**Kick-off: air resistance exercise bike with moving handlebars**

Home users and small gyms want one machine that trains legs and arms together and resists harder as the rider works harder, with no resistance setting. We will build a fan bike, 3,000 a year, for indoor use where it gets sweat and knocks.

**Rider**
- Up to 140 kg, seated or with full weight on one pedal. Up to 350 N at one handgrip.
- Saddle height adjusts by at least 200 mm and reach by at least 75 mm, without tools. No control needs more than 150 N of hand force.
- Hands move in step with the pedals, one forward as the other comes back, through 400 to 600 mm.
- Fixed foot rests for arm-only work, each taking 700 N.
- At least 120 W absorbed at 60 pedal turns a minute.
- Owners fit their own bicycle pedals: 9/16 inch x 20 TPI, left-hand thread on the left.

**Machine**
- At most 1,450 mm long, 800 mm wide and 1,600 mm high, at any adjustment or handlebar position.
- At most 85 kg, and one adult can move it across a flat floor.
- Stands firm on a slightly uneven floor with the rider at any saddle setting.
- No opening over 8 mm in the fan's guard. A 200 N push by hand on the guard must not reach the fan.
- Shows time, speed and power without a mains lead.
- No oiling by the owner.

**Making**

We are metal fabricators who also run moulding and casting tools. Our mill can hold one long member on supports, but not a complete frame, so no bearing seat can be cut once the frame is together. We buy plate in stock gauges only.

**Design reasoning**

**What the loads come to**

A 140 kg rider weighs 1,373 N. I size saddle and pedals for 1,600 N, a grip for 400 N and a foot rest for 800 N, about 15% over the brief. On a 170 mm crank, 1,600 N gives 272 N m.

**1. Fan size and speed**

Power sets the fan. Its tips run at 280 mm radius, eight turns to one of the pedals by pulley diameters (360 and 45 mm), slightly less once belt thickness counts. A 500 mm fan would be more compact, but drag power goes with diameter to the fifth and speed cubed. It would need about 9.7:1 and a 37 mm pulley, leaving 2.6 mm of metal between belt grooves and the 28 mm bearings. The 45 mm pulley leaves 6.5 mm. Twelve blades have tips bent 45 degrees forward to scoop more air.

**2. Belt or chain**

A chain would not slip, but it needs oil. I take a six-rib belt and sealed bearings. Belt wrap on the small pulley is about 147 degrees without an idler. Two of the three fan bearings sit directly under the belt. The axle slides in slotted plates, drawn forward by two M8 adjusters.

**3. Moving the handlebars from the cranks**

The simplest link would start at the pedal. With 170 mm of throw, a 36 degree swing needs a lever of 170 / sin 18° = 550 mm below the pivot, but the pivot is only 528 mm above the floor. So each side has a second, short crank of 49 mm, driving a 160 mm lever through a 412 mm link. The swing is 35.7 degrees. At 792 mm above the pivot the hand moves about 490 mm. The sides are half a turn apart, and no stop or spring is needed.

**4. Getting pedal load into the axle**

The pedal sits in a teardrop plate. A pin on the plate's back passes through the link bearing into an inner crank on the axle. Pin and axle have 22 mm hexagons, and each pinch screw crosses a notch in its hexagon, so a loose screw still keeps the crank on.

- Axle, 42CrMo4: at the hexagon's inner end, 1,600 N x 136 mm = 218 N m of bending with 272 N m of torque, about 310 MPa combined. The bar yields at about 750 MPa; fatigue at the hexagon and its notch has to be tested.
- Near crank bearing: 1,600 x (189 + 34) / 68 = 5.2 kN. This sets the 6005 size.

**5. Frame**

One bent flat-oval spine, 100 x 50 x 2.5 mm in S355, runs from rear stabilizer to console mast. Two fork legs carry the fan between them, so its axle is held at both ends. The same legs carry the handlebar pivots. The crank shell is welded into the bare spine and its seats are bored then, because the finished frame will not go on the mill.

**6. Handlebars and foot rests**

The handlebar is 42.4 x 6.3 mm S355 tube. Where it leaves its pivot plate, 400 N x 726 mm = 290 N m over 5,660 mm³ gives 51 MPa. Fatigue of the weld there sets the size. A 38.1 x 3 mm tube would save 7 kg, but with 2,694 mm³ it would have unlimited life only below an estimated 85 N at the grip, and sprints at 150 N would give it about a million strokes. To last, the tube needs at least 2,694 x 150 / 85 = 4,750 mm³. Each foot rest is also the nut that keeps the handlebar on its stub, which saves a separate bracket. It bears on a 40 mm flange, turned on the steel spacer behind it. A plain 21 mm spacer would press on the aluminium with 18 kN over 158 mm² = 114 MPa, and about 185 MPa under the foot, where it yields at about 170 MPa.

**7. Saddle adjustment**

A pin in holes would set height in steps and leave play. A cam lever presses a rubber-faced shoe on the post with 5 kN instead. Holding 1,600 N needs a total friction of 1,545 / 5,000 = 0.31, shared by two faces. Whether they give it on a sweaty post, and after the rubber has crept, must be proved by a load test. The 70 x 30 mm post keeps 130 mm in the seat tube at full height. With the rider about 170 mm behind it, it sees 272 N m / 5,990 mm³ = 45 MPa.

Reach uses a square bar set corner up in a vee. A wedge lifts a ball into one of seven seats 15 mm apart, and its 5 degree taper presses the bar down so that the saddle does not rock.

**8. Guard, covers and moving the bike**

Each guard half is one coiled 2.5 mm wire, with hoops round the rim, on eighteen 5 mm spokes. Blades clear the spokes by 8.5 mm at the nearer side. ABS covers, 2.5 mm thick, enclose the belt and close the guard's open back.

Lifting the rear loop about 110 mm brings two front wheels to the floor. The rear feet are threaded for levelling.

**9. Console**

A magnet on the large pulley passes a reed switch once a turn. Four AA cells feed the console, which is to sleep when the cranks stop. Its board has only the display and cell holder so far; controller and key switches are not in the model yet.

**How it is made**

- Frame tubes, mast, handlebars: sawn, bent, coped, jig welded, painted. These need stock sections and straights for the clamps.
- Brackets, links, teardrops, fan disc: laser-cut stock plate, some bent on the brake.
- Axles, pins, hubs: turned; hexagons milled.
- Large pulley and reach lever: die-cast aluminium, with draft. The pulley's bore and rim are machined in one set-up so that the belt runs true.
- Height lever: investment-cast alloy steel.
- Covers, trims, console case, caps, liner, wheels: injection moulded, with draft and even walls.
- Foot rests: ribbed aluminium extrusion, sawn and tapped.
- Saddle: self-skinning foam over a steel pan.
- Bought: bearings, belt, pedals, levelling feet, rivet nuts, screws, grommets, reed sensor, display, cells.

**Order of assembly**

1. Weld the shell into the spine and bore it. Weld the rest of the frame and paint it with the seats masked.
2. Bolt on both stabilizers with feet, pads and wheels.
3. Build the fan, loop the belt over it, close the guard round it and hang it in the fork.
4. Fit crank bearings, axle, sensor, large pulley and inner cranks; roll the belt on.
5. Fit covers, then outer cranks with their links, then trims.
6. Slide on the handlebars, screw on the foot rests to 50 N m with a pin spanner, close the link forks, fit the pedals.
7. Fit post, clamp and saddle, then mast and console.

**Check against the brief**

| Target | Verdict |
|---|---|
| Length 1,450 mm | Met: about 1,310 mm, saddle fully up and back |
| Width 800, height 1,600 mm | Met: 721 mm; about 1,430 mm at the top of the swing |
| Mass 85 kg | Met: 79.3 kg |
| One person moves it | To be tested |
| Saddle travel 200 and 75 mm | Met: about 250 and 90 mm |
| Hand stroke 400 to 600 mm | Met: 490 mm |
| Hand force 150 N | To be tested; about 90 N estimated at the height lever; the pull that frees the reach lever's wedge is still to be worked out |
| 120 W at 60 turns a minute | To be tested; about 140 W estimated |
| Rider 140 kg | To be tested; the saddle's slide, in S355, sees an estimated 235 MPa |
| 350 N on a grip | To be tested; the tube's 51 MPa is far below its 355 MPa yield, but fatigue of its weld governs and is open |
| 700 N on a foot rest | To be tested: 180 MPa in the M14 thread with the foot mid-rest, but about 360 MPa at the tip unless the clamped faces share it. S355 yields at that, so the foot rest is tightened to 50 N m, an estimated 18 kN. With the foot at the tip the faces need 13 kN to stay closed, as 700 N x 109 mm over 785 mm³ is 97 MPa, on 137 mm². The thread then sees about 210 MPa |
| Guard openings 8 mm | Met: 7.2 mm at worst, beside the coil's outer end |
| 200 N push on the guard | To be tested; about 230 N estimated at the weakest place, beside the covers |
| Standing firm | To be tested. Fully up and back, the rider sits about 40 mm behind the rear feet: 55 N m, held if the bike's 780 N acts over 71 mm ahead of them |
| Time, speed and power shown | To be tested once the board is complete; power is worked out from speed, so it must be calibrated against the fan |
| No oiling | To be tested: the bearings are ordered with seals, but the height lever's cam must last on the grease it gets at assembly |
| Sweat and knocks | Not shown: the grip pins and saddle clamp are only blackened and need a finish proved against sweat; the ABS covers need an impact test |
| Pedal thread, no mains | Met: 9/16 inch x 20 TPI, left-hand on the left; four AA cells |

Trade-offs, all still open; the first needs a stronger drive or the buyer's answer, the second must be cured and the others tested:
- The belt carries steady riding but will slip in a hard standing start, at an estimated 90 N m with 300 N in each strand. The 1,600 N that I size a pedal for gives 272 N m, which takes over 272 / (2 x 0.18) = 756 N in each. A belt with more ribs and tension, and its load on the bearings, must be worked out, unless the buyer, who is still to be asked, can do with the slip.
- The window where each link leaves its crank drum is open and can trap a finger, so children must be kept away. A plastic band with a slot for the link, sliding round the drum as the link swings, must close it. To cover the window at both ends of the swing, the band has to reach about 64 degrees to either side of the drum's front, past the walls at 52 degrees where the drum's two parts meet. How it passes them and what guides it have to be worked out, and its wear has to be tested.
- The handlebar weld has unlimited life only below an estimated 85 x 5,660 / 2,694 = 179 N at the grip, against 150 N in a sprint. As both forces are estimates, the weld needs a fatigue test.
- The clamp shoe is highly stressed across its threaded hole and needs a proof test. If it fails the saddle drops, so it is 42CrMo4 like the clamp block: 2,500 N x 9.4 mm over 67 mm³ is 350 MPa, all that S355 can bear.

The model that follows still has open link windows, an incomplete console board and an unsettled belt drive, which hold up its release.

design.py (build123d, millimetres) builds the pieces and their assembly, and ends with product, the parts list, where each made piece names the folder of its shop programs. Its other words: bodies: what moves as one, the first standing still; joins: how the copies of a body hold; joints: a tree, each at 0 in the pose drawn; stops: copies that meet at the end of a range; loops: pins that close a linkage; couples: gears, screws, belts and cables; followers: pushed along until they touch; springs: their two ends; cables: drawn only; order: each copy with the way it comes from, and how far; show: about six seconds of the product at work; seat: steadied by a rider; carries: the load of its use; yearly: how many are made in a year; spec: the ratings, loads, sizes and flows of such a product. Part 1 of 4:

FILE: design.py
"""Air resistance exercise bike with moving handlebars.

x points forward and the rider's right is -y. Most pieces are sketched as seen from the right:
their X is forward, their Y is up, and their Z ("out") runs from the middle plane to the right."""
from functools import cache
from math import acos, atan2, cos, degrees, dist, radians, sin, sqrt, tan

from build123d import *


def polar(point, length, angle):
    return point[0] + length * cos(radians(angle)), point[1] + length * sin(radians(angle))


def heading(a, b):
    return degrees(atan2(b[1] - a[1], b[0] - a[0]))


# ---------------------------------------------------------------- sizes
O = (0, 0)
SIDES = (1, -1)  # right, left
GA13, GA11, PLATE, PLATE_6 = 2.28, 3.04, 4.76, 6.35
PLATE_8, PLATE_10, PLATE_16 = 7.94, 9.53, 15.88
CLEAR = {5: 5.5, 6: 6.6, 8: 9, 10: 11}  # clearance holes
CORE = {4: 3.3, 5: 4.2, 6: 5, 8: 6.8, 10: 8.5, 14: 12.5}  # tap drills
PILOT, PILOT_SMALL = 3.4, 2.3  # for 4.2 and 2.9 tapping screws
SMALL_NUT_D, SMALL_NUT_L = 7, 11  # M5 rivet nuts
M8_FIT, SUNK_HEAD = 8.2, 13.44
PLUG_TIGHT, BARB = 0.3, 0.3  # a side, on the soft plugs

# axes, as (x, z)
CRANK, REAR, FRONT = (0, 296), (-330, 80), (587, 55)
WHEEL, KNEE, SEAT_TOP = (681, 47), (489, 437), (-207, 673)
FAN = polar(CRANK, 560, 13)
LEG_RISE, LEG_LEAN, SEAT_LEAN = 140, 15, 15
PIVOT = polar(KNEE, 141, LEG_RISE)

# stabilizers
REAR_D, REAR_L, FRONT_D = 101.6, 546, 88.9
FRONT_L, STAB_WALL = 440, 3
REAR_BOLTS = [(90, 71), (90, -71), (-22, 44), (-22, -44)]  # angle round the tube, out
FRONT_BOLTS = [(70, 106), (70, -106), (135, 106), (135, -106)]
RIVNUT_D, RIVNUT_L, RIVNUT_SUNK = 13, 19, 0.5  # M10 rivet nuts
FOOT_OUT, FOOT_H, PAD_OUT = 249, 16, 180
PAD_H, PAD_SCREW, PAD_SEAT = 16, 11, 4.5
WING_SPAN, WING_L, WING_ANGLE = 29, 21, 70
WING_W, WING_R = 12, 8
WING_LINE = [polar((-WING_SPAN, 0), -WING_L, WING_ANGLE), (-WING_SPAN, 0), (WING_SPAN, 0), polar((WING_SPAN, 0), WING_L, -WING_ANGLE)]
TREAD_OUT, TREAD_L, TREAD_ARC = -196, 120, 76
TREAD_T, TREAD_SUNK = 5, 2
TREAD_SCREWS = [(90 + a, o) for a in (-27, 27) for o in (-51, 51)]
WHEEL_D, WHEEL_W, WHEEL_SLEEVE, LUG_OUT = 76, 24, 12, 184

# frame
SPINE, SPINE_WALL, SPINE_R = (100, 50), 2.5, 300
SPINE_ANGLE, STRUT_ANGLE, HEAD_ANGLE = 55, 26, 7
SPINE_KINK = polar(CRANK, -102, SPINE_ANGLE)  # strut and spine are one bent tube
SPINE_TOP = polar(CRANK, 600, SPINE_ANGLE)
SPINE_END = polar(SPINE_TOP, 145, HEAD_ANGLE)
SPINE_PATH = [(*p, 0) for p in (polar(REAR, 20, STRUT_ANGLE), SPINE_KINK, SPINE_TOP, SPINE_END)]
CABLE_IN, CABLE_HOLE = polar(CRANK, 190, SPINE_ANGLE), 16
REAR_COPE, FRONT_COPE = 111.4, 98.4
SHELL_D, SHELL_W, SHELL_BORE = 56, 80, 42
SEAT_TUBE, SEAT_WALL, SEAT_TUBE_L, SEAT_COPE = (96, 40), 2.5, 460, 50
BRACE_H, SENSOR_R, SENSOR_ANGLE = 32, 150, 116
LEG, LEG_WALL, LEG_OUT, LEG_RADII = (65, 30), 3, 75, (160, 150)
LEG_PATH = [(*polar(KNEE, 338, LEG_RISE), 10), (*polar(KNEE, 247, LEG_RISE), LEG_OUT), (*KNEE, LEG_OUT), (*polar(KNEE, 372, LEG_LEAN - 90), LEG_OUT)]
RAIL_D, RAIL_WALL, RAIL_RADII, LOOP = 32, 2, (1200, 50, 50), (-365, 222)
RAIL_PATH = [(552, 55, 103), (251, 123, 68), (-101, 55, 42), (*LOOP, 126), (*LOOP, 30)]
SLEEVE_D, SLEEVE_L, SLEEVE_PITCH, SLEEVE_GROOVE = 37, 120, 4, 2
CROSS_D, CROSS_AT = 25, 0.465  # share of the way up the lifting loop
STAY_OUT, STAY_EAR = 45, 12
STAY = [(53, -46), (53, -20), (STAY_OUT, -20), (STAY_OUT, 8), (STAY_OUT - STAY_EAR, 8), (STAY_OUT - STAY_EAR, -26)]  # half outline
MAST, MAST_WALL, MAST_R = (40, 80), 2, 180
MAST_TILT, MAST_BOLT, MAST_SLEEVE = 45, 22, 14
MAST_FOOT = polar(SPINE_END, MAST[0] / 2, HEAD_ANGLE)
MAST_BELOW = 53
MAST_CORNER = polar(O, 172, 90)
MAST_PATH = [(0, -MAST_BELOW, 0), (*MAST_CORNER, 0), (*polar(MAST_CORNER, 126, 90 + MAST_TILT - HEAD_ANGLE), 0)]

# bearings: bore, outside, width
B6005, B6001 = (25, 47, 12), (12, 28, 8)
B6202, B6203, B2205 = (15, 35, 11), (17, 40, 12), (25, 52, 18)
SEAT_TIGHT = 0.02  # the outer rings are pressed in
SNAP_D, SNAP_T, SNAP_AT = 44.6, 1.1, 8.9  # the snap ring of a 6203 NR, from the bearing's far face

# cranks
PEDAL_R, PEDAL_ANGLE, THROW = 170, 86, 49
HEX, HEX_RUNOUT = 22, 1
HEX_SHAFT = HEX - 0.06
PEDAL_THREAD, PEDAL_PITCH, PEDAL_CORE = 14.29, 1.27, 13  # 9/16 inch, 20 TPI; left-handed on the left
PULLEY_D, PULLEY_W, PULLEY_WALL, PULLEY_STOCK = 360, 19, 4, 0.6
BELT_OUT, BELT_W, BELT_T = 38, 14, 3.5  # ribbed belt, PJ section
PULLEY_OUT, PULLEY_FACE = SHELL_W / 2 + 2, BELT_OUT + PULLEY_W / 2
SPIGOT_D, PULLEY_BORE, DOWEL = 36, 36.05, (10, 16)  # the pulley's steel hub, and the pin by which the right inner crank drives it
BLOCK_OUT, BLOCK_T, BLOCK_W = 54, 25, 45
BLOCK_END, BLOCK_SCREW, SLIT = 24, 14.5, 2
BLOCK_CLEAR, DOWEL_SLIP = BLOCK_W / 2 + 8, DOWEL[0] + 0.03
SCREW_OUT, NOTCH_W, NOTCH_FLOOR = 72, 9, 10.2  # the pinch screws lie clear of the cover, each in a notch of its hexagon
PIN_OUT = BLOCK_OUT + BLOCK_T + 4
DROP_OUT, DROP_R, DROP_TIP = 107, 90, 22
PIN_HEAD, PIN_SUNK = 32, 5  # the crank pin's seat in the teardrop
BOSS_D, BOSS_L, LOCK_AT = 26, 22, 16
MAGNET, SENSOR_L = (15, 7), 40

# handlebars, from the pivot with the lower tube upright
ARM_OUT, ARM_DROP, BAR_D = 118, 160, 42.4
BAR_WALL, BAR_R, BAR_X = 6.3, 80, 56
GRIP_AT, GRIP_CORNER, GRIP_END, GRIP_D = (-61, 790), 186, 357, 39
GRIP_TUBE, GRIP_WALL, GRIP_BORE, GRIP_R = 33.7, 2.9, 28, 50
ELBOW, GRIP_TURN = Vector(334, 600, 128), Vector(*GRIP_AT, GRIP_CORNER)
UP_BAR = (GRIP_TURN - ELBOW).normalized()
BAR_TOP, COLLAR_D, COLLAR_L = GRIP_TURN - UP_BAR * 118, 47.3, 14
COLLAR_LIP, GRIP_PIN, GRIP_PINS_AT = 4, 6.35, (25, 14)
GRIP_PIN_L = 38.1  # sunk alike at both ends
GRIP_SOCKET, SOCKET_DEPTH, GRIP_INSERT = 34, 91, 80  # the grip tube is bonded in it with epoxy
BAR_PATH = [(BAR_X, -198, ARM_OUT), (BAR_X, 155, ARM_OUT), tuple(ELBOW), tuple(BAR_TOP)]
GRIP_PATH = [tuple(BAR_TOP - UP_BAR * GRIP_INSERT), tuple(GRIP_TURN), (*GRIP_AT, GRIP_END)]
HORN_D, HORN_L, HORN_OUT = 32, 122, 242
HORN_ANGLE, HORN_TILT, HORN_COPE = 54, 17, 34
HUB_D, HUB_BOSS, HUB_OUT, HUB_L = 45, 53, 94, 56
HUB_BORE, HUB_RELIEF, HUB_FLOAT = 30, (40, 15), 0.3  # the outer bearing alone locates the handlebar
STUB_D, STUB_END, PEG_THREAD = 30, 183, 14
STUB_SHOULDER = (20, 14)  # behind the outer bearing
PEG_GAP, PEG_FLANGE = 2, (40, 5)  # the spacer's flange spreads the clamping force on the aluminium
PEG_OUT, PEG_D, PEG_L = HUB_OUT + HUB_L + PEG_GAP + PEG_FLANGE[1], 46, 91
PEG_RIBS, PEG_TAP = 36, 32
KEEPERS = [polar((0, -ARM_DROP), 25.2, a) for a in (60, -60)]

# links, along X from the crank pin
LINK_L, LINK_W, LINK_END, LINK_EYE = 412, 44, 374, 38
LINK_STEP, LINK_BEND, LINK_R = 272, 50, 8
LINK_IN = PIN_OUT - 0.5
LINK_OUT = ARM_OUT + PLATE_8 / 2 - SNAP_AT - 1
EYE_D, EYE_BORE, EYE_FLOOR, EYE_L = 62, 46, 2, 24
CLIP_D, CLIP_GROOVE = 55, 2.15  # for a DIN 472 circlip
RIB_W, RIB_FROM, RIB_TO = 24, 45, 318
FORK_OUT, FORK_STEP, FORK_BEND, FORK_R = LINK_OUT + B6203[2] + 2, 369, 30, 5
FORK_SCREWS = [(335, 0), (356, 11.5), (356, -11.5)]

# fan and cage; X points along the axle slots
FAN_PULLEY_D, FAN_PULLEY_L, FAN_BORE, AXLE_L = 45, 92, 20, 155
AXLE_FIT, BELT_RIBS, RIB_PITCH, RIB_DEPTH = 12.4, 6, 2.34, 2  # PJ grooves
RIB_ROOT, RIB_ANGLE = 0.5, 40
DISC_R, DISC_OUT, BLADES, BLADE_IN = 192, -6.5, 12, 165
BLADE_W, BLADE_KNEE, BLADE_CORNER = 65, 255, 6
BLADE_LIP, BLADE_CUP, BLADE_R = 34, 45, 3  # the tips are bent forward to scoop more air
BLADE_LINE = [(BLADE_IN - 10, 0), (BLADE_KNEE, 0), polar((BLADE_KNEE, 0), BLADE_LIP, BLADE_CUP)]
FLANGE_D, FLANGE_PCD, FLANGE_SEAT = 84, 68, 42
FLANGE_OUT = DISC_OUT + GA13 / 2
AXLE_PLATE_OUT = LEG_OUT - LEG[1] / 2 - PLATE
AXLE_PLATE_END, CAGE_SCREW, PEG_HOLE, TRIM_PEGS = 42, 25, 12, [(28, 24), (28, -24)]
CAGE_HUB_R, SPOKE_IN, SPOKES, GROMMET_LIP = 73, 63, range(10, 360, 20), 1.5
WIRE, SPOKE, WIRE_PITCH, CAGE_IN = 2.5, 5, 6, 78
CAGE_R, CAGE_CORNER, HALF_TURNS, CAGE_GAP = 304, 24, 68, 52
CAGE_OUT = AXLE_PLATE_OUT - WIRE / 2 - 0.3
HOOPS = [(CAGE_R - CAGE_CORNER * (1 - sin(radians(a))), CAGE_OUT - CAGE_CORNER * (1 - cos(radians(a)))) for a in (10, 30, 50, 70, 90)]
SEAM_OUT = 3
RIM_OUTS = [SEAM_OUT + k * (HOOPS[-1][1] - SEAM_OUT) / 4 for k in range(5)]
TIES, TIE, TIE_OUT = (20, -80, 120), (38, 10), (RIM_OUTS[1] + RIM_OUTS[2]) / 2  # tabs that screw each half to the other
SPOKE_INSET = (WIRE + SPOKE) / 2 - 0.045  # crossing wires sink into each other as they are welded
SPOKE_PATH = [(SPOKE_IN, 0, CAGE_OUT - SPOKE_INSET), (CAGE_R - SPOKE_INSET, 0, CAGE_OUT - SPOKE_INSET), (CAGE_R - SPOKE_INSET, 0, SEAM_OUT / 2)]
HUB_TRIM = [(78, 56), (77, 76), (62, 89), (51, 92), (43, 89), (0, 90)]  # radius, out

# drive covers
WALL, COVER_OUT, COVER_RING = 2.5, 66, 155
COVER_HOLE, LIP_R, LIP_OUT, SLEEVE_RIM = 100, 285, 58, 4
CROWN = [(-260, 130), (-262, 235), (-239, 327), (-199, 403), (-105, 482), (0, 513), (150, 526), (310, 519)]
SILL = [(-300, 202), (-98, 77), (100, 108), (340, 110), (378, 235)]
TIE_SCREWS = [(-189, 368), (4, 493), (230, 482), (243, 316), (334, 180), (-63, 102)]
FRAME_SCREWS = [((172, 542), SPINE[1] / 2), ((-183, 154), SPINE[1] / 2), ((157, 130), STAY_OUT)]
TRIM_OUT, TRIM_R, TRIM_IN, TRIM_TOP = 68, 128, 92, 98.5
TRIM_ANGLE, TRIM_SCREW_R, TRIM_SCREW, TRIM_SPLIT = 10, 115, 40, 52
TRIM_FOOT, TRIM_BOSS, WINDOW_TOP = 3, 17, 94
RING, RING_T, RING_SEAT = (103, 126), 3.5, 1.4

# seat post, from the top of the seat tube with Z up the post
POST, POST_X, POST_BOTTOM, POST_DOWN = (70, 30), 8, -255, 124.6
POST_UP, TICK_PITCH, TICK_W, TICK_DEPTH = 125, 25, 1.191, 0.3  # ticks as wide as the smallest cutter
TICKS = [10 + TICK_PITCH * k for k in range(-5, 5)]
STOP_Z = -97
STOP_NUT_D, STOP_NUT_L, STOP_NUT_SUNK = 9, 12, 0.7  # M6 rivet nuts
POST_STOP_Z = STOP_Z - 8 - POST_UP
LINER_L, LINER_WALL, FLANGE_T = 88, 2.2, 3
CAM, CAM_R, CAM_OFFSET, CAM_PAST = (-62, -34), 11.5, 1.5, 8
CAM_PIN, LEVER_W, LEVER_OPEN, LEVER_FREE = 10, 21, 121, 75
CAM_REACH = CAM_R + CAM_OFFSET * cos(radians(CAM_PAST))
PAD, PAD_T, EAR_OUT = (50, 24), 5, 26
PAD_SQUEEZE = 1.2  # set by the clamp block for 5 kN on the post, 90 N at the lever's tip; 0.5 of it takes up play
PUSHER_D, PUSHER_HOLE, PUSHER_HEAD, PUSHER_KEY = 25, 25.5, 8, 6
PUSHER_TIP, PUSHER_PITCH = 14, 1
CAM_PIN_L, CAM_PIN_TAP = 2 * EAR_OUT - 5, 14
PAD_X = POST_X - POST[0] / 2 + PAD_SQUEEZE - PAD_T
PUSHER_L = PAD_X - 0.5 - CAM[0] - CAM_REACH

# saddle slide, from the middle of the post's head
SLIDE_AT, HEAD_D, HEAD_L, SLIDE_W = (-238, 831), 38, 115, 20
SLIDE_BORE, SLIDE_R, SLIDE_PLAY, SLIDE_BACK = 12, 2, 0.15, -123
SPOT_D, SPOT_Z = 11, -11  # a flat seat for the slide screw's head
REACH, REACH_PITCH, BALL, BALL_HOLE = 45, 15, 10, 10.2
CARRIER_W, CARRIER_H, CARRIER_R = 45, 39, 2.5
CARRIER_LINE = [(s * (CARRIER_W / 2 - GA13), z) for s, z in ((-1, 0), (-1, CARRIER_H - GA13), (1, CARRIER_H - GA13), (1, 0))]
CARRIER_END = HEAD_L / 2 + REACH + PLATE_16
SLIDE_SCREW_X, SLIDE_SCREWS = PLATE_16 / 2 - CARRIER_END, [(-11, 28), (11, 28)]
PLUNGER_D, PLUNGER_END, PLUNGER_TAP, ROD_L = SLIDE_BORE - 0.2, 25, 15, 120
WEDGE_R, WEDGE_ANGLE, REACH_SLACK = 5.5, 5, 1.5  # a self-locking taper under the ball; the lever leaves it room to go home
BALL_Z = WEDGE_R + BALL / 2 / cos(radians(WEDGE_ANGLE))
DRILL_POINT = 59  # half its angle
SEAT_TIP = BALL_Z + BALL / 2 / sin(radians(DRILL_POINT))
REACH_HUB, REACH_HEEL, REACH_PIN = 8, 22, 10
SPRING_D, SPRING_WIRE, SPRING_COILS, SPRING_FREE = 10, 1.4, 36, 115
REACH_X, REACH_W, ROD_SLOT, ROD_SWING = CARRIER_END + PLATE + REACH_SLACK + REACH_HUB, 26, 6.35, 10
GUIDE, GUIDES = (4, 16), [(s * (REACH_W / 2 + 2.5), 12) for s in SIDES]  # pins that keep the lever upright
STUDS, STUD_L = [(-82, 38), (-82, -38), (45, 0)], 25
PAN_T, PAN_Z, PAN_KNEE, PAN_RISE, PAN_R = PLATE, CARRIER_H + GA11, 85, 15, 10
PAN = [(-126, 55), (-85, 108), (-20, 112), (35, 48), (70, 28), (95, 28), (158, 14)]  # half outline
SADDLE, SADDLE_RADII = [(-142, 0), (-142, 50), (-55, 215), (62, 50), (178, 24), (178, 0)], (190, 78, 100, 27)  # half outline
SADDLE_TOP, SADDLE_EDGE, SADDLE_HEM = [(-150, 78), (20, 82), (190, 99)], 22, 4
SADDLE_UNDER = [(-150, 32), (-65, 21), (20, 28), (PAN_KNEE, PAN_Z)]

# console: X up its slope, Z out of its face
CONSOLE_L, CONSOLE_W, CONSOLE_SEAM, CONSOLE_H = 246, 124, 22, 40
CONSOLE_SHIFT, FACE_Z, FOIL_T = 38, 38.3, 0.15
WINDOW, WINDOW_X = (132, 66), 23
LENS, LENS_T = (WINDOW[0] + 3, WINDOW[1] + 3), 1  # its edge lies under the foil
BOARD, BOARD_CORNER, BOARD_HOLE = (204, 104), 4, 3.2
BOARD_Z, BOARD_T = 23.4, 1.6
CASE_SCREWS = [(x, y) for x in (-94, -46, 94) for y in (-46, 46)]
KEY_HOLE, KEYS = 15, [(x, y) for x in (-88, -71, -54) for y in (-30, -10, 10, 30)]  # under the foil
BUZZER, SOUND_HOLE = (-14, 28), 16
PLATE_SCREWS = [(x, y) for x in (-34, 50) for y in (-34, 34)]
BAY, BAY_X, DOOR_T = (60, 68), 62, 1.5
CELL, CELL_Z = (14.3, 50.3), BOARD_Z - 9  # AA cell


# ---------------------------------------------------------------- places
def at(point, angle=0, out=0, side=1):
    """A place in the side view; on the left it is turned over about its X."""
    return Plane.XZ.location * Pos(*point) * Rot(0, 0, angle) * Rot(90 - 90 * side, 0, 0) * Pos(0, 0, out)


def flat_at(point, angle, out, thickness, side):
    """The same for a flat piece, which is only shifted to the left."""
    return at(point, angle, out if side > 0 else -out - thickness)


def radial(angle, out, radius):
    """On a tube about Z, with Z pointing away from it."""
    return Rot(0, 0, angle) * Pos(radius, 0, out) * Rot(0, 90, 0)


def sided(points, side):
    return [(x, y, z * side) for x, y, z in points]


def linkage(side):
    """The crank's angle, its pin, the link's angle and the handlebar's angle."""
    crank = PEDAL_ANGLE + 90 - 90 * side
    pin = polar(CRANK, THROW, crank + 90)
    span = dist(pin, PIVOT)
    link = heading(pin, PIVOT) - degrees(acos((span**2 + LINK_L**2 - ARM_DROP**2) / (2 * span * LINK_L)))
    return crank, pin, link, heading(PIVOT, polar(pin, LINK_L, link)) + 90


def horn_plane(side):
    way = Vector(*polar(O, cos(radians(HORN_TILT)), HORN_ANGLE), -side * sin(radians(HORN_TILT)))
    return Plane((*GRIP_AT, side * HORN_OUT), x_dir=polar(O, 1, HORN_ANGLE - 90), z_dir=way)


def rail_cross(side):
    """Where the cross tube meets a rail, and the rail's direction there."""
    low, high = (Vector(p) for p in sided(RAIL_PATH[2:4], side))
    return Plane(low + (high - low) * CROSS_AT, z_dir=high - low)


def seat_copes():
    """Three chords of the spine's lower bend, as seen from the seat tube."""
    centre = centre_line(SPINE_PATH, (SPINE_R, SPINE_R)).edges()[1].arc_center
    ridge = SPINE_R - (SPINE[0] - SPINE[1]) / 2
    ends = [(SEAT.inverse() * at(polar(tuple(centre), ridge, STRUT_ANGLE - 90 + (SPINE_ANGLE - STRUT_ANGLE) * k / 3))).position for k in range(4)]
    return [Plane((a + b) / 2, z_dir=b - a) for a, b in zip(ends, ends[1:])]


OVER = Rot(180, 0, 0)
SEAT = Pos(SEAT_TOP[0], 0, SEAT_TOP[1]) * Rot(0, -SEAT_LEAN, 0)
SLIDE = Pos(SLIDE_AT[0], 0, SLIDE_AT[1])
HEAD_ON_POST = Plane(SEAT.inverse() * SLIDE * Rot(0, 90, 0))
POST_TOP = HEAD_ON_POST.origin.Z // 1 + 2
STAY_AT = Pos(FRAME_SCREWS[2][0][0], 0, FRAME_SCREWS[2][0][1]) * Plane.YZ.location
CAM_AT = SEAT * at(CAM)
MAST_AT = at(MAST_FOOT, HEAD_ANGLE)
MAST_HEAD = MAST_AT * Pos(MAST_PATH[-1]) * Rot(0, 0, MAST_TILT - HEAD_ANGLE) * Rot(-90, 0, 0)
CONSOLE = MAST_HEAD * Pos(CONSOLE_SHIFT, 0, GA11)
SENSOR = polar(CRANK, SENSOR_R, SENSOR_ANGLE)

CROSS = tuple(rail_cross(1).origin)[:2]


# ---------------------------------------------------------------- features
def centre_line(corners, radii):
    """Straights through the corners, joined by bends."""
    corners = [Vector(p) for p in corners]
    edges, start = [], corners[0]
    for before, corner, after, radius in zip(corners, corners[1:], corners[2:], radii):
        way_in, way_out = (corner - before).normalized(), (after - corner).normalized()
        cut = radius * tan(radians(way_in.get_angle(way_out)) / 2)
        edges += [Edge.make_line(start, corner - way_in * cut), Edge.make_tangent_arc(corner - way_in * cut, way_in, corner + way_out * cut)]
        start = corner + way_out * cut
    return Wire(edges + [Edge.make_line(start, corners[-1])])


def oval(size, inset=0):
    """A flat oval section; a single size gives a circle."""
    w, h = size if isinstance(size, tuple) else (size, size)
    with BuildSketch() as section:
        if w == h:
            Circle(w / 2 - inset)
        else:
            SlotOverall(max(w, h) - 2 * inset, min(w, h) - 2 * inset, rotation=0 if w > h else 90)
    return section.sketch


def swept(corners, radii, size, wall=0):
    """Bent tube or rod; an oval's first size lies in the side view."""
    path = centre_line(corners, radii)
    with BuildPart() as tube:
        with BuildSketch(Plane(path @ 0, x_dir=Vector(0, 0, 1).cross(path % 0), z_dir=path % 0)):
            add(oval(size))
            if wall:
                add(oval(size, wall), mode=Mode.SUBTRACT)
        sweep(path=path)
    return tube.part

def prism(sketch, start, end, taper=0, plane=Plane.XY):
    """A sketch extruded from start to end; a positive taper narrows it on the way."""
    with BuildPart() as solid:
        with BuildSketch(plane.offset(start)):
            add(sketch)
        extrude(amount=end - start, taper=taper)
    return solid.part


def pipe(size, wall, start, end):
    return prism(oval(size) - oval(size, wall), start, end)


def revolved(profile, arc=360, start=0):
    """A closed profile of (radius, z), turned about Z."""
    with BuildPart() as solid:
        with BuildSketch(Plane.XZ.rotated((0, 0, start))):
            Polygon(*profile, align=None)
        revolve(axis=Axis.Z, revolution_arc=arc)
    return solid.part


def shaft(*steps, bore=0, start=0, edge=0.5):
    """Turned steps of (diameter, end) along Z, with both ends chamfered."""
    starts = [start] + [end for _, end in steps]
    outside = [p for (d, end), z in zip(steps, starts) for p in ((d / 2, z), (d / 2, end))]
    (r0, z0), (r1, z1) = outside[0], outside[-1]
    ends = ([(r0 - edge, z0), (r0, z0 + edge)], [(r1, z1 - edge), (r1 - edge, z1)]) if edge else ([(r0, z0)], [(r1, z1)])
    return revolved([(bore / 2, z0), *ends[0], *outside[1:-1], *ends[1], (bore / 2, z1)])


def bores(d, depth, *places):
    """Holes to subtract: each runs from its place against its Z."""
    hole = Solid.make_cylinder(d / 2, depth, Plane.XY.offset(-depth))
    return [(p.location if isinstance(p, Plane) else p if isinstance(p, Location) else Pos(*p)) * hole for p in places]


def drilled(d, tip):
    """A hole to subtract, from the origin against Z to the point of its drill."""
    return revolved([(0, 0), (d / 2, 0), (d / 2, d / 2 / tan(radians(DRILL_POINT)) - tip), (0, -tip)])


def outline(points, radius=0):
    with BuildSketch() as shape:
        Polygon(*points, align=None)
        if radius:
            fillet(shape.vertices(), radius)
    return shape.sketch if shape.sketch.faces()[0].normal_at().Z > 0 else Sketch([-shape.sketch.faces()[0]])


def both_ways(half):
    """A half outline and its mirror image about X."""
    return [(x, -y) for x, y in half] + [p for p in reversed(half) if p[1]]


def lobes(*circles):
    """Two circles of (x, radius) on X and the tangents between them."""
    (x0, r0), (x1, r1) = circles
    angle = degrees(acos((r0 - r1) / (x1 - x0)))
    with BuildSketch() as shape:
        add(outline(both_ways([polar((x0, 0), r0, angle), polar((x1, 0), r1, angle)])))
        for x, r in circles:
            with Locations((x, 0)):
                Circle(r)
    return shape.sketch


def formed(plan, corners, radii, thickness):
    """Sheet of that plan, bent along corners of (x, z) on its underside; radii are the underside's."""
    under = centre_line([(x, 200, z) for x, z in corners], radii)
    with BuildPart() as sheet:
        with BuildSketch(Plane(under @ 0, x_dir=(0, 1, 0), z_dir=under % 0)):
            Rectangle(400, thickness, align=(Align.MAX, Align.MIN))
        sweep(path=under)
        add(prism(plan, -200, 200), mode=Mode.INTERSECT)
    return sheet.part


def joggle(step, low, high, angle):
    """The underside of a sheet that steps up from low to high."""
    return [(-60, low), (step, low), (step + (high - low) / tan(radians(angle)), high), (LINK_L + 60, high)]


def rolled(blank, radius, thickness):
    """A blank rolled about Z: its X runs round the middle of the sheet, its Y along the axis."""
    def laid(edge, r):
        return Edge.make_spline([Vector(*polar(O, r, degrees(p.X / (radius + thickness / 2))), p.Y) for p in (edge @ (k / 12) for k in range(13))], parameters=list(range(13)))

    rim = Shell([Face.make_surface_from_curves(laid(e, radius - 2), laid(e, radius + thickness + 2)) for e in blank.edges()])
    drum = Rot(0, 0, 180) * pipe(2 * (radius + thickness), thickness, -200, 200)
    return min(drum.solid().split(rim, keep=Keep.ALL), key=lambda s: s.volume)


def sideways(sketch, half_width, taper):
    """A moulded or cast shape that is parted on its middle plane."""
    half = prism(sketch, 0, half_width, taper)
    return half + mirror(half, Plane.XY, mode=Mode.PRIVATE)


# ---------------------------------------------------------------- frame
def make_spine():
    with BuildPart() as spine:
        add(swept(SPINE_PATH, (SPINE_R, SPINE_R), SPINE, SPINE_WALL))
        for point, d in ((REAR, REAR_COPE), (CRANK, SHELL_D), (CROSS, CROSS_D), *((p, SMALL_NUT_D) for p, _ in FRAME_SCREWS[:2])):
            add(bores(d, 60, (*point, 30)), mode=Mode.SUBTRACT)
        add(bores(CABLE_HOLE / 2, 10, Pos(*CABLE_IN, -30) * OVER), mode=Mode.SUBTRACT)
    return spine.part


def make_crank_shell():
    with BuildPart() as shell:
        add(shaft((SHELL_D - 0.2, SHELL_W / 2), bore=SHELL_BORE, start=-SHELL_W / 2))
        add(bores(B6005[1] - SEAT_TIGHT, B6005[2], Pos(0, 0, SHELL_W / 2), OVER * Pos(0, 0, SHELL_W / 2)), mode=Mode.SUBTRACT)
    return shell.part


def make_crank_sleeve():  # between the inner rings
    return shaft((31, SHELL_W - 2 * B6005[2]), bore=B6005[0] + 0.4, edge=0)


def make_crank_spacer():  # the left inner crank is pushed home on it
    return shaft((31, BLOCK_OUT - SHELL_W / 2), bore=B6005[0] + 0.4, edge=0)


def make_seat_tube():
    with BuildPart() as tube:
        add(pipe(SEAT_TUBE, SEAT_WALL, -SEAT_TUBE_L, 0))
        add(bores(SEAT_COPE, 300, *(p.offset(150) for p in seat_copes())), mode=Mode.SUBTRACT)
        add(bores(PUSHER_HOLE, 12, radial(180, CAM[1], SEAT_TUBE[0] / 2)), mode=Mode.SUBTRACT)
        add(bores(STOP_NUT_D, 6, radial(180, STOP_Z, SEAT_TUBE[0] / 2)), mode=Mode.SUBTRACT)
    return max(tube.solids(), key=lambda s: s.volume)


def make_brace():  # carries the reed sensor
    levels = (SENSOR[1] - BRACE_H / 2, SENSOR[1] + BRACE_H / 2)
    back = [(SEAT_TOP[0] + SEAT_TUBE[0] / 2 / cos(radians(SEAT_LEAN)) + (SEAT_TOP[1] - z) * tan(radians(SEAT_LEAN)), z) for z in levels]
    front = [((z - CRANK[1]) / tan(radians(SPINE_ANGLE)) - SPINE[0] / 2 / sin(radians(SPINE_ANGLE)), z) for z in levels]
    with BuildPart() as brace:
        add(prism(outline([back[0], *front, back[1]]), 0, PLATE_6))
        add(bores(8, PLATE_6, (*SENSOR, PLATE_6)), mode=Mode.SUBTRACT)
    return brace.part


def make_nut_plate():  # inside the end of the spine
    with BuildPart() as plate:
        add(prism(oval(SPINE, SPINE_WALL + 0.1), 0, PLATE_8))
        Hole(CABLE_HOLE / 2)
        with Locations((MAST_BOLT, 0), (-MAST_BOLT, 0)):
            Hole(8 / 2)
    return plate.part


def make_leg(side=1):
    with BuildPart() as leg:
        add(swept(sided(LEG_PATH, side), LEG_RADII, LEG, LEG_WALL))
        split(bisect_by=Plane((0, 0, side * SPINE[1] / 2), z_dir=(0, 0, side)))
        for point, d in ((FRONT, FRONT_COPE), (PIVOT, STUB_D)):
            add(bores(d, 200, (*point, 100)), mode=Mode.SUBTRACT)
    return leg.part


def make_axle_plate():
    with BuildPart() as plate:
        with BuildSketch():
            add(outline(both_ways([(-66, 36), (AXLE_PLATE_END, 36)]), 5))
            with Locations((AXLE_PLATE_END - 5, 0)):
                SlotCenterToCenter(2 * AXLE_PLATE_END, AXLE_FIT, mode=Mode.SUBTRACT)
            with Locations((0, CAGE_SCREW), (0, -CAGE_SCREW)):
                SlotCenterToCenter(10, CLEAR[5], mode=Mode.SUBTRACT)
            with Locations(*TRIM_PEGS):
                Circle(PEG_HOLE / 2, mode=Mode.SUBTRACT)
        extrude(amount=PLATE)
    return plate.part


def centre_hole():
    return revolved([(0, 0), (2, 0), (0, -3.5)])


def make_pivot_stub():
    outer_seat = HUB_OUT + HUB_L - B6202[2]
    with BuildPart() as stub:
        add(shaft((STUB_D - 0.1, HUB_OUT - HUB_FLOAT), (B6005[0], outer_seat - STUB_SHOULDER[1]), (STUB_SHOULDER[0], outer_seat),
            (B6202[0], PEG_OUT - 1), (PEG_THREAD, STUB_END), start=LEG_OUT - LEG[1] / 2, edge=1))
        add(Pos(0, 0, STUB_END) * centre_hole(), mode=Mode.SUBTRACT)
    return stub.part


def make_rail(side=1):
    with BuildPart() as rail:
        add(swept(sided(RAIL_PATH, side), RAIL_RADII, RAIL_D, RAIL_WALL))
        add(bores(FRONT_COPE, 300, (*FRONT, 150)), mode=Mode.SUBTRACT)
    return rail.part


def sleeve_grooves():
    return [k * SLEEVE_PITCH - SLEEVE_GROOVE / 2 for k in range(-14, 15)]


def make_lift_sleeve():
    with BuildPart() as sleeve:
        add(shaft((SLEEVE_D, SLEEVE_L / 2), bore=RAIL_D + 0.2, start=-SLEEVE_L / 2))
        add([pipe(SLEEVE_D + 1, 1, z, z + SLEEVE_GROOVE) for z in sleeve_grooves()], mode=Mode.SUBTRACT)
    return sleeve.part


def make_cross_tube():  # ties the rails to the strut
    half = round(rail_cross(1).origin.Z)
    with BuildPart() as tube:
        add(pipe(CROSS_D, 2, -half, half))
        add(bores(RAIL_D, 80, *(Pos(*CROSS).inverse() * rail_cross(s).offset(40).location for s in SIDES)), mode=Mode.SUBTRACT)
    return tube.part


def stay_blank():
    """X runs across the bike, from between the two cover screws."""
    return outline([(s * x, y) for s in SIDES for x, y in STAY[::s]], 3)


def stay_cope(side):
    arch = centre_line(sided(RAIL_PATH, side), RAIL_RADII).edges()[1]
    t = min((k / 200 for k in range(201)), key=lambda k: abs((arch @ k).X - FRAME_SCREWS[2][0][0]))
    return Plane(STAY_AT.inverse() * at(O) * Plane(arch @ t, z_dir=arch % t).offset(15).location)


def make_cover_stay():  # stands between the rails
    with BuildPart() as stay:
        add(prism(stay_blank(), -PLATE_10 / 2, PLATE_10 / 2))
        add(bores(RAIL_D, 30, *(stay_cope(s) for s in SIDES)), mode=Mode.SUBTRACT)
        add(bores(5, 2 * STAY_OUT, radial(0, 0, STAY_OUT)), mode=Mode.SUBTRACT)
    return stay.part


def rear_blank():
    with BuildSketch() as blank:
        with BuildLine():
            Polyline((66, -90), (25, -90), (-5, -60), (-78, -60), (-78, 60), (-5, 60), (25, 90), (66, 90))
            ThreePointArc((66, 90), (76, 0), (66, -90))
        make_face()
        fillet(blank.vertices(), 14)
    return blank.sketch


def front_blank():
    return outline(both_ways([(-66, 125), (66, 125)]), 16)


REAR_MIDDLE, FRONT_MIDDLE = 40, 132  # where the blanks' origins lie round the tubes


def make_bracket(blank, d, middle, bolts):
    with BuildPart() as bracket:
        add(rolled(blank, d / 2, PLATE), rotation=(0, 0, middle))
        add(bores(CLEAR[10], 12, *(radial(a, o, d / 2 + 8) for a, o in bolts)), mode=Mode.SUBTRACT)
    return bracket.part


def make_rear_bracket():
    return make_bracket(rear_blank(), REAR_D, REAR_MIDDLE, REAR_BOLTS)


def make_front_bracket():
    return make_bracket(front_blank(), FRONT_D, FRONT_MIDDLE, FRONT_BOLTS)


def make_clamp_lug():  # under the collar
    with BuildPart() as lug:
        add(prism(lobes((0, 12), (32, 11)), 0, GA11))
        Hole(CAM_PIN / 2 + 0.1)
    return lug.part


# ---------------------------------------------------------------- stabilizers
def rear_holes():
    nuts = REAR_BOLTS + [(-90, s * FOOT_OUT) for s in SIDES]
    return [(RIVNUT_D, a, o) for a, o in nuts] + [(SMALL_NUT_D, a, TREAD_OUT + o) for a, o in TREAD_SCREWS]


def front_holes():
    return [(RIVNUT_D, a, o) for a, o in FRONT_BOLTS] + [(SMALL_NUT_D, -90, s * PAD_OUT + k * PAD_SCREW) for s in SIDES for k in SIDES]


def make_stabilizer(d, length, holes):
    with BuildPart() as tube:
        add(pipe(d, STAB_WALL, -length / 2, length / 2))
        for size, angle, out in holes:
            add(bores(size, 6, radial(angle, out, d / 2)), mode=Mode.SUBTRACT)
    return tube.part


def make_rear_tube():
    return make_stabilizer(REAR_D, REAR_L, rear_holes())


def make_front_tube():
    return make_stabilizer(FRONT_D, FRONT_L, front_holes())


def make_plug(head, height, bore, depth, wall=2):
    """A soft, hollow plug with a barb, its shoulder on z = 0; head and bore are sketches."""
    shank, barb = (offset(bore, amount, mode=Mode.PRIVATE) for amount in (PLUG_TIGHT, PLUG_TIGHT + BARB))
    with BuildPart() as plug:
        add(prism(head, 0, height, 2))
        add(prism(shank, 0, -depth, 0.6))
        add(prism(barb, -3, -5, 8))
        add(prism(offset(bore, -wall, kind=Kind.INTERSECTION, mode=Mode.PRIVATE), -depth, height - wall - 0.5, 1), mode=Mode.SUBTRACT)
        fillet(plug.edges().group_by(Axis.Z)[-1], 1.2)
    return plug.part


def make_round_plug(d, height, bore, depth, dome):
    """The same, round and domed, with two barbs."""
    r, seat, inner = d / 2, bore / 2 * 1.01 + PLUG_TIGHT, bore / 2 - 1.8
    barbs = [p for z in (-1.5, -4.5) for p in ((seat, z), (seat + BARB, z - 0.3), (seat, z - 2))]
    with BuildPart() as plug:
        with BuildSketch(Plane.XZ):
            with BuildLine():
                Polyline((r - height / 30, height), (r, 0), (seat, 0), *barbs, (seat - depth / 100, 3 - depth),
                    (bore / 2 - 0.2, -depth), (inner, -depth), (inner - depth / 60, height - WALL))
                TangentArc((0, height + dome - WALL), (inner - depth / 60, height - WALL), tangent=(1, 0))
                TangentArc((0, height + dome), (r - height / 30, height), tangent=(1, 0))
                Line((0, height + dome), (0, height + dome - WALL))
            make_face()
        revolve(axis=Axis.Z)
    return plug.part


def make_rear_cap():
    return make_round_plug(REAR_D, 3, REAR_D - 2 * STAB_WALL, 12, 5)


def make_front_cap():
    return make_round_plug(FRONT_D, 9, FRONT_D - 2 * STAB_WALL, 12, 3)


def make_wheel_lug():
    reach = dist(FRONT, WHEEL)
    with BuildPart() as lug:
        with BuildSketch():
            add(lobes((0, 28), (reach, 14)))
            Circle(FRONT_D / 2 + 0.1, mode=Mode.SUBTRACT)
            with Locations((reach, 0)):
                Circle(8.4 / 2, mode=Mode.SUBTRACT)
        extrude(amount=PLATE)
    return lug.part


def make_wheel():
    r, half = WHEEL_D / 2, WHEEL_W / 2
    with BuildSketch() as windows:
        Circle(r - 3.2)
        Circle(9, mode=Mode.SUBTRACT)
        with PolarLocations(0, 6, 20):
            for s in SIDES:
                add(outline([(5, s * 3.6), (r, -s * 0.6), (r, s * 1.4), (5, s * 5.6)]), mode=Mode.SUBTRACT)
    with BuildPart() as wheel:
        add(revolved([(WHEEL_SLEEVE / 2 + 0.15, 0), (r, 0), (r - 0.3, half - 1.2), (r - 1.5, half), (WHEEL_SLEEVE / 2 + 0.3, half)]))
        for window in windows.faces():
            add(prism(window, half, 0, 0.8), mode=Mode.SUBTRACT)
        mirror(about=Plane.XY)
    return wheel.part


def make_wheel_sleeve():
    return shaft((WHEEL_SLEEVE, WHEEL_W + 0.6), bore=M8_FIT, edge=0.3)


def make_front_pad():
    with BuildPart() as pad:
        add(prism(outline(both_ways([(-17, 21), (17, 21)]), 2), 0, PAD_H, -1))
        add(bores(FRONT_D, 60, at((0, FRONT[1]), 0, 30)), mode=Mode.SUBTRACT)
        for d, depth in ((CLEAR[5], PAD_H), (10, PAD_SEAT)):
            add(bores(d, depth, *(Pos(0, s * PAD_SCREW) * OVER for s in SIDES)), mode=Mode.SUBTRACT)
    return pad.part


def make_tread_pad():
    r, half = REAR_D / 2, TREAD_L / 2
    with BuildPart() as pad:
        add(revolved([(r, -half), (r + TREAD_T, 1 - half), (r + TREAD_T, half - 1), (r, half)], TREAD_ARC, 90 - TREAD_ARC / 2))
        fillet([e for e in pad.edges().filter_by(GeomType.LINE) if e.length < 2 * TREAD_T], 6)
        add(bores(2, TREAD_L - 30, *((*polar(O, r + TREAD_T, 90 + a), half - 15) for a in range(-32, 33, 4))), mode=Mode.SUBTRACT)
        for d, depth in ((CLEAR[5], TREAD_T + 2), (10, TREAD_SUNK)):
            add(bores(d, depth, *(radial(a, o, r + TREAD_T) for a, o in TREAD_SCREWS)), mode=Mode.SUBTRACT)
    return pad.part


def locknut_plan(reach):
    with BuildSketch() as plan:
        Rectangle(2 * reach, WING_W)
        add(outline(both_ways([(-20, WING_W / 2), (-5, 13), (5, 13), (20, WING_W / 2)])))
    return plan.sketch


def make_foot_locknut():
    with BuildPart() as nut:
        add(formed(locknut_plan(60), WING_LINE, [WING_R] * 2, PLATE_6))
        Hole(10 / 2)
    return nut.part


# ---------------------------------------------------------------- cranks
def hexagon(across):
    with BuildSketch() as shape:
        RegularPolygon(across / 2, 6, major_radius=False)
    return shape.sketch


def hex_flats(start, end):
    """What is milled off a shaft to leave its hexagon."""
    return prism(oval(40) - hexagon(HEX_SHAFT), start, end)


def notch():
    """The pinch screw passes through this, across one corner of a hexagon, and keeps the crank on even if it is loose."""
    return prism(outline(both_ways([(NOTCH_FLOOR, HEX), (HEX, HEX)])), SCREW_OUT - NOTCH_W / 2, SCREW_OUT + NOTCH_W / 2)


def axle_blank():
    end = BLOCK_OUT + BLOCK_T
    return shaft((B6005[0], SHELL_W / 2), (31, PULLEY_OUT), (B6005[0], end), start=-end, edge=1)


def make_crank_axle():
    end = BLOCK_OUT + BLOCK_T
    with BuildPart() as axle:
        add(axle_blank())
        with Locations(Rot(0, 0, 180), OVER):
            add([hex_flats(BLOCK_OUT - HEX_RUNOUT, end), notch()], mode=Mode.SUBTRACT)
        add(OVER * Pos(0, 0, end) * centre_hole(), mode=Mode.SUBTRACT)
    return axle.part


def pulley_casting():
    """Three spokes between oval windows; the rim reaches in over the crank shell. z = 0 on the parting."""
    r, web, bore = PULLEY_D / 2 + PULLEY_STOCK, PULLEY_WALL / 2, SPIGOT_D / 2 - PULLEY_STOCK
    edge, boss = web - PULLEY_W, -web - MAGNET[1]
    with BuildPart() as pulley:
        add(revolved([(bore, 0), (bore + 0.05, -web), (r - 6.5, -web), (r - 5, -web - 1.5), (r - 4.4, edge), (r, edge), (r + 0.3, 0), (r + 0.2, web), (bore + 0.05, web)]))
        with BuildSketch(mode=Mode.PRIVATE) as windows:
            with PolarLocations(108, 3, 60):
                SlotOverall(170, 80, rotation=90)
        for window in windows.faces():
            add(sideways(window, web + 0.1, -5), mode=Mode.SUBTRACT)
        with Locations((SENSOR_R, 0)):
            add(revolved([(MAGNET[0] / 2 + 0.05, -web), (MAGNET[0] / 2 + 0.55, boss), (11, boss), (11.5, -web)]))
    return pulley.part


def make_large_pulley():  # rim and bore are machined together; the belt's ribs run on the plain rim
    with BuildPart() as pulley:
        add(pulley_casting())
        add(prism(oval(PULLEY_D) - oval(PULLEY_BORE), -PULLEY_W, PULLEY_W), mode=Mode.INTERSECT)
        with Locations(*flange_screws()):
            Hole(CLEAR[6] / 2, 20)
    return pulley.part


def pulley_hub_blank():
    return shaft((SPIGOT_D, PULLEY_FACE), (FLANGE_D, BLOCK_OUT), bore=B6005[0] + 0.05, start=PULLEY_OUT)


def make_pulley_hub():
    with BuildPart() as hub:
        add(pulley_hub_blank())
        with Locations((THROW / 2, 0)):
            Hole((DOWEL[0] - SEAT_TIGHT) / 2, 60)
        with Locations(*flange_screws()):
            Hole(6 / 2, 60)
    return hub.part

def make_inner_crank():
    with BuildPart() as block:
        with BuildSketch():
            add(outline(both_ways([(-BLOCK_END, BLOCK_W / 2), (THROW + BLOCK_END, BLOCK_W / 2)])))
            for x, way in ((0, -1), (THROW, 1)):
                with Locations((x, 0)):
                    add(hexagon(HEX), mode=Mode.SUBTRACT)
                with Locations((x + way * BLOCK_END / 2, 0)):
                    Rectangle(BLOCK_END, SLIT, mode=Mode.SUBTRACT)
        extrude(amount=BLOCK_T)
        add(bores(8, BLOCK_W, *block_screws()) + [p * drilled(CLEAR[8], BLOCK_CLEAR) for p in block_screws()], mode=Mode.SUBTRACT)
        with Locations((THROW / 2, 0)):
            Hole(DOWEL_SLIP / 2, BLOCK_T)
    return block.part


def block_screws():
    return [Pos(x, BLOCK_W / 2, SCREW_OUT - BLOCK_OUT) * Rot(-90, 0, 0) for x in (-BLOCK_SCREW, THROW + BLOCK_SCREW)]


def teardrop_plan():
    return lobes((0, DROP_R), (PEDAL_R, DROP_TIP)) - Pos(PEDAL_R, 0) * oval(BOSS_D - 3.8)

def make_teardrop():
    """One plate serves both sides: its back has a seat for the crank pin on either hand."""
    with BuildPart() as plate:
        add(prism(teardrop_plan(), 0, PLATE_10))
        add(bores(PIN_HEAD, PIN_SUNK, *(Pos(0, s * THROW) * OVER for s in SIDES)), mode=Mode.SUBTRACT)
    return plate.part


def pin_blank():
    return shaft((B2205[0], PIN_OUT + B2205[2]), (PIN_HEAD - 0.05, DROP_OUT + PIN_SUNK), start=BLOCK_OUT, edge=1)


def make_crank_pin():
    with BuildPart() as pin:
        add(pin_blank())
        add([hex_flats(BLOCK_OUT, BLOCK_OUT + BLOCK_T + HEX_RUNOUT), notch()], mode=Mode.SUBTRACT)
    return pin.part


def boss_blank():
    return shaft((BOSS_D - 4, PLATE_10), (BOSS_D, BOSS_L), bore=PEDAL_THREAD)


def make_pedal_boss():
    with BuildPart() as boss:
        add(boss_blank())
        add(bores(6, BOSS_D / 2, radial(0, LOCK_AT, BOSS_D / 2)), mode=Mode.SUBTRACT)
    return boss.part


# ---------------------------------------------------------------- links
LINK_LINE = joggle(LINK_STEP, LINK_IN, LINK_OUT, LINK_BEND)
RIB_LINE = joggle(LINK_STEP - PLATE_6 * tan(radians(LINK_BEND / 2)), LINK_IN + PLATE_6, LINK_OUT + PLATE_6, LINK_BEND)
FORK_LINE = joggle(FORK_STEP, LINK_OUT + PLATE_6, FORK_OUT, FORK_BEND)
LINK_RADII, RIB_RADII, FORK_RADII = (LINK_R + PLATE_6, LINK_R), (LINK_R, LINK_R + PLATE_6), (FORK_R + PLATE, FORK_R)


def link_plan():
    with BuildSketch() as plan:
        Circle(LINK_EYE)
        Rectangle(LINK_END, LINK_W, align=(Align.MIN, Align.CENTER))
        fillet(plan.vertices().filter_by_position(Axis.X, 0, LINK_EYE), 15)
    return plan.sketch


def make_link():
    with BuildPart() as link:
        add(formed(link_plan(), LINK_LINE, LINK_RADII, PLATE_6))
        Hole(EYE_D / 2 + 0.15, 200)
        with Locations(*FORK_SCREWS):
            Hole(CLEAR[6] / 2, 200)
    return link.part


def make_link_eye():  # holds the bearing between a shoulder and a circlip
    with BuildPart() as eye:
        add(shaft((EYE_D, EYE_L - EYE_FLOOR), bore=EYE_BORE, start=-EYE_FLOOR))
        add(prism(oval(B2205[1] - SEAT_TIGHT), 0, EYE_L), mode=Mode.SUBTRACT)
        add(prism(oval(CLIP_D), B2205[2], B2205[2] + CLIP_GROOVE), mode=Mode.SUBTRACT)
    return eye.part


def rib_plan():
    return outline(both_ways([(RIB_FROM, RIB_W / 2), (RIB_TO, RIB_W / 2)]), 5)


def make_link_rib():
    return formed(rib_plan(), RIB_LINE, RIB_RADII, GA11)


def fork_plan(tip):
    """A plate that is pointed at the back and round about the pivot."""
    with BuildSketch() as plan:
        add(outline(both_ways([(322, 6), (348, LINK_W / 2), (FORK_STEP, LINK_W / 2), (FORK_STEP + 15, tip), (LINK_L, tip)])))
        fillet(plan.vertices().filter_by_position(Axis.X, 0, 350), 9)
        with Locations((LINK_L, 0)):
            Circle(tip)
    return plan.sketch


def make_fork_plate():
    with BuildPart() as plate:
        add(formed(fork_plan(LINK_W / 2), FORK_LINE, FORK_RADII, PLATE))
        add(bores(M8_FIT, 200, (LINK_L, 0, 200)), mode=Mode.SUBTRACT)
        with Locations(*((*p, LINK_OUT + PLATE_6 + PLATE) for p in FORK_SCREWS)):
            CounterSinkHole(CLEAR[6] / 2, SUNK_HEAD / 2, counter_sink_angle=90)
    return plate.part


def make_link_cheek():  # the inner side of the fork
    with BuildPart() as cheek:
        add(prism(fork_plan(15), 0, PLATE_6))
        with Locations((LINK_L, 0)):
            Hole(M8_FIT / 2, 20)
        with Locations(*FORK_SCREWS):
            Hole(6 / 2, 20)
    return cheek.part


def make_link_bush():
    return shaft((22, 1), (B6203[0], 1 + B6203[2] / 2 - 0.2), bore=M8_FIT, edge=0.3)


# ---------------------------------------------------------------- handlebars
def grip_pins(side=1):
    """The tops of the two crossed pins that tie the grip tube into the handlebar."""
    up = UP_BAR.cross(Vector(0, 0, 1)).normalized()
    pins = [(BAR_TOP - UP_BAR * down + way * BAR_D / 2, way) for down, way in zip(GRIP_PINS_AT, (up, up.cross(UP_BAR)))]
    return [Plane(top, z_dir=way) for top, way in (sided(pin, side) for pin in pins)]


def bar_mouth(side):
    top, way = sided([BAR_TOP, UP_BAR], side)
    return Plane(top, z_dir=way)


def make_handlebar(side=1):
    with BuildPart() as bar:
        add(swept(sided(BAR_PATH, side), (BAR_R, BAR_R), BAR_D, BAR_WALL))
        add(bar_mouth(side) * drilled(GRIP_SOCKET, SOCKET_DEPTH), mode=Mode.SUBTRACT)
        add(bores(GRIP_PIN, BAR_D + 1, *grip_pins(side)), mode=Mode.SUBTRACT)
    return bar.part


def make_grip_tube():
    with BuildPart() as tube:
        add(swept(GRIP_PATH, (GRIP_R,), GRIP_TUBE, GRIP_WALL))
        add(bores(GRIP_PIN, BAR_D, *grip_pins()), mode=Mode.SUBTRACT)
    return tube.part


def horn_cope():
    return Plane(horn_plane(1).location.inverse() * Pos(*GRIP_AT, HORN_OUT + 40))


def make_horn():
    with BuildPart() as horn:
        add(pipe(HORN_D, (HORN_D - GRIP_BORE) / 2, 0, HORN_L))
        add(bores(HORN_COPE, 80, horn_cope()), mode=Mode.SUBTRACT)
    return horn.part


def grip_form(side, start, d, horn_d):
    """A bend with its horn, which stands along Z."""
    bend = swept(sided([start, *GRIP_PATH[1:]], side), (GRIP_R,), d)
    return horn_plane(side).location.inverse() * bend + prism(oval(horn_d), 0, HORN_L)


def grip_core(side):
    return grip_form(side, GRIP_PATH[0], GRIP_TUBE, HORN_D)


def make_grip(side=1):
    with BuildPart() as grip:
        add(grip_form(side, BAR_TOP + UP_BAR * COLLAR_LIP, GRIP_D, GRIP_D - 1))
        add(grip_core(side), mode=Mode.SUBTRACT)
    return grip.part


def make_grip_collar():
    r, seat, inner, mouth = COLLAR_D / 2, BAR_D / 2 + 0.15, GRIP_TUBE / 2 + 0.2, COLLAR_LIP - COLLAR_L
    return revolved([(seat + 0.15, mouth), (r, mouth), (r - 0.2, COLLAR_LIP - 1), (r - 1.2, COLLAR_LIP), (inner + 0.1, COLLAR_LIP), (inner, 0), (seat, 0), (seat, -3)])


def make_grip_plug():
    return make_round_plug(GRIP_D - 0.5, 2.5, GRIP_BORE, 20, 1)


def make_arm_plug():
    return make_round_plug(BAR_D, 2.5, BAR_D - 2 * BAR_WALL, 20, 0.5)


def make_arm_plate():
    edge, bottom = BAR_X - BAR_D / 2, BAR_PATH[0][1]
    with BuildPart() as plate:
        with BuildSketch():
            with BuildLine():
                Polyline(polar(O, 33, 135), (28, 64), (edge, 64), (edge, bottom), polar((0, -ARM_DROP), 31, -95))
                ThreePointArc(polar((0, -ARM_DROP), 31, -95), polar((0, -ARM_DROP), 31, -150), polar((0, -ARM_DROP), 31, 165))
                ThreePointArc(polar((0, -ARM_DROP), 31, 165), (-20, -78), polar(O, 33, 197))
                ThreePointArc(polar(O, 33, 197), (-33, 0), polar(O, 33, 135))
            make_face()
            with Locations((edge, -50), (edge, -128)):
                Rectangle(4, 42, mode=Mode.SUBTRACT)
            Circle(HUB_D / 2 + 0.15, mode=Mode.SUBTRACT)
        extrude(amount=PLATE_8)
        with Locations((0, -ARM_DROP)):
            Hole((B6203[1] - SEAT_TIGHT) / 2, 20)
        with Locations(*KEEPERS):
            Hole(5 / 2, 20)
    return plate.part


def make_arm_hub():
    with BuildPart() as hub:
        add(shaft((HUB_BOSS, ARM_OUT - PLATE_8 / 2 - HUB_OUT), (HUB_D, HUB_L), bore=HUB_BORE))
        add(bores(B6005[1] - SEAT_TIGHT, B6005[2], OVER) + bores(*HUB_RELIEF, OVER), mode=Mode.SUBTRACT)
        add(bores(B6202[1] - SEAT_TIGHT, B6202[2], (0, 0, HUB_L)), mode=Mode.SUBTRACT)
    return hub.part


def make_peg_spacer():
    return shaft((21, PEG_GAP), (PEG_FLANGE[0], PEG_GAP + PEG_FLANGE[1]), bore=B6202[0] + 0.5, edge=0)
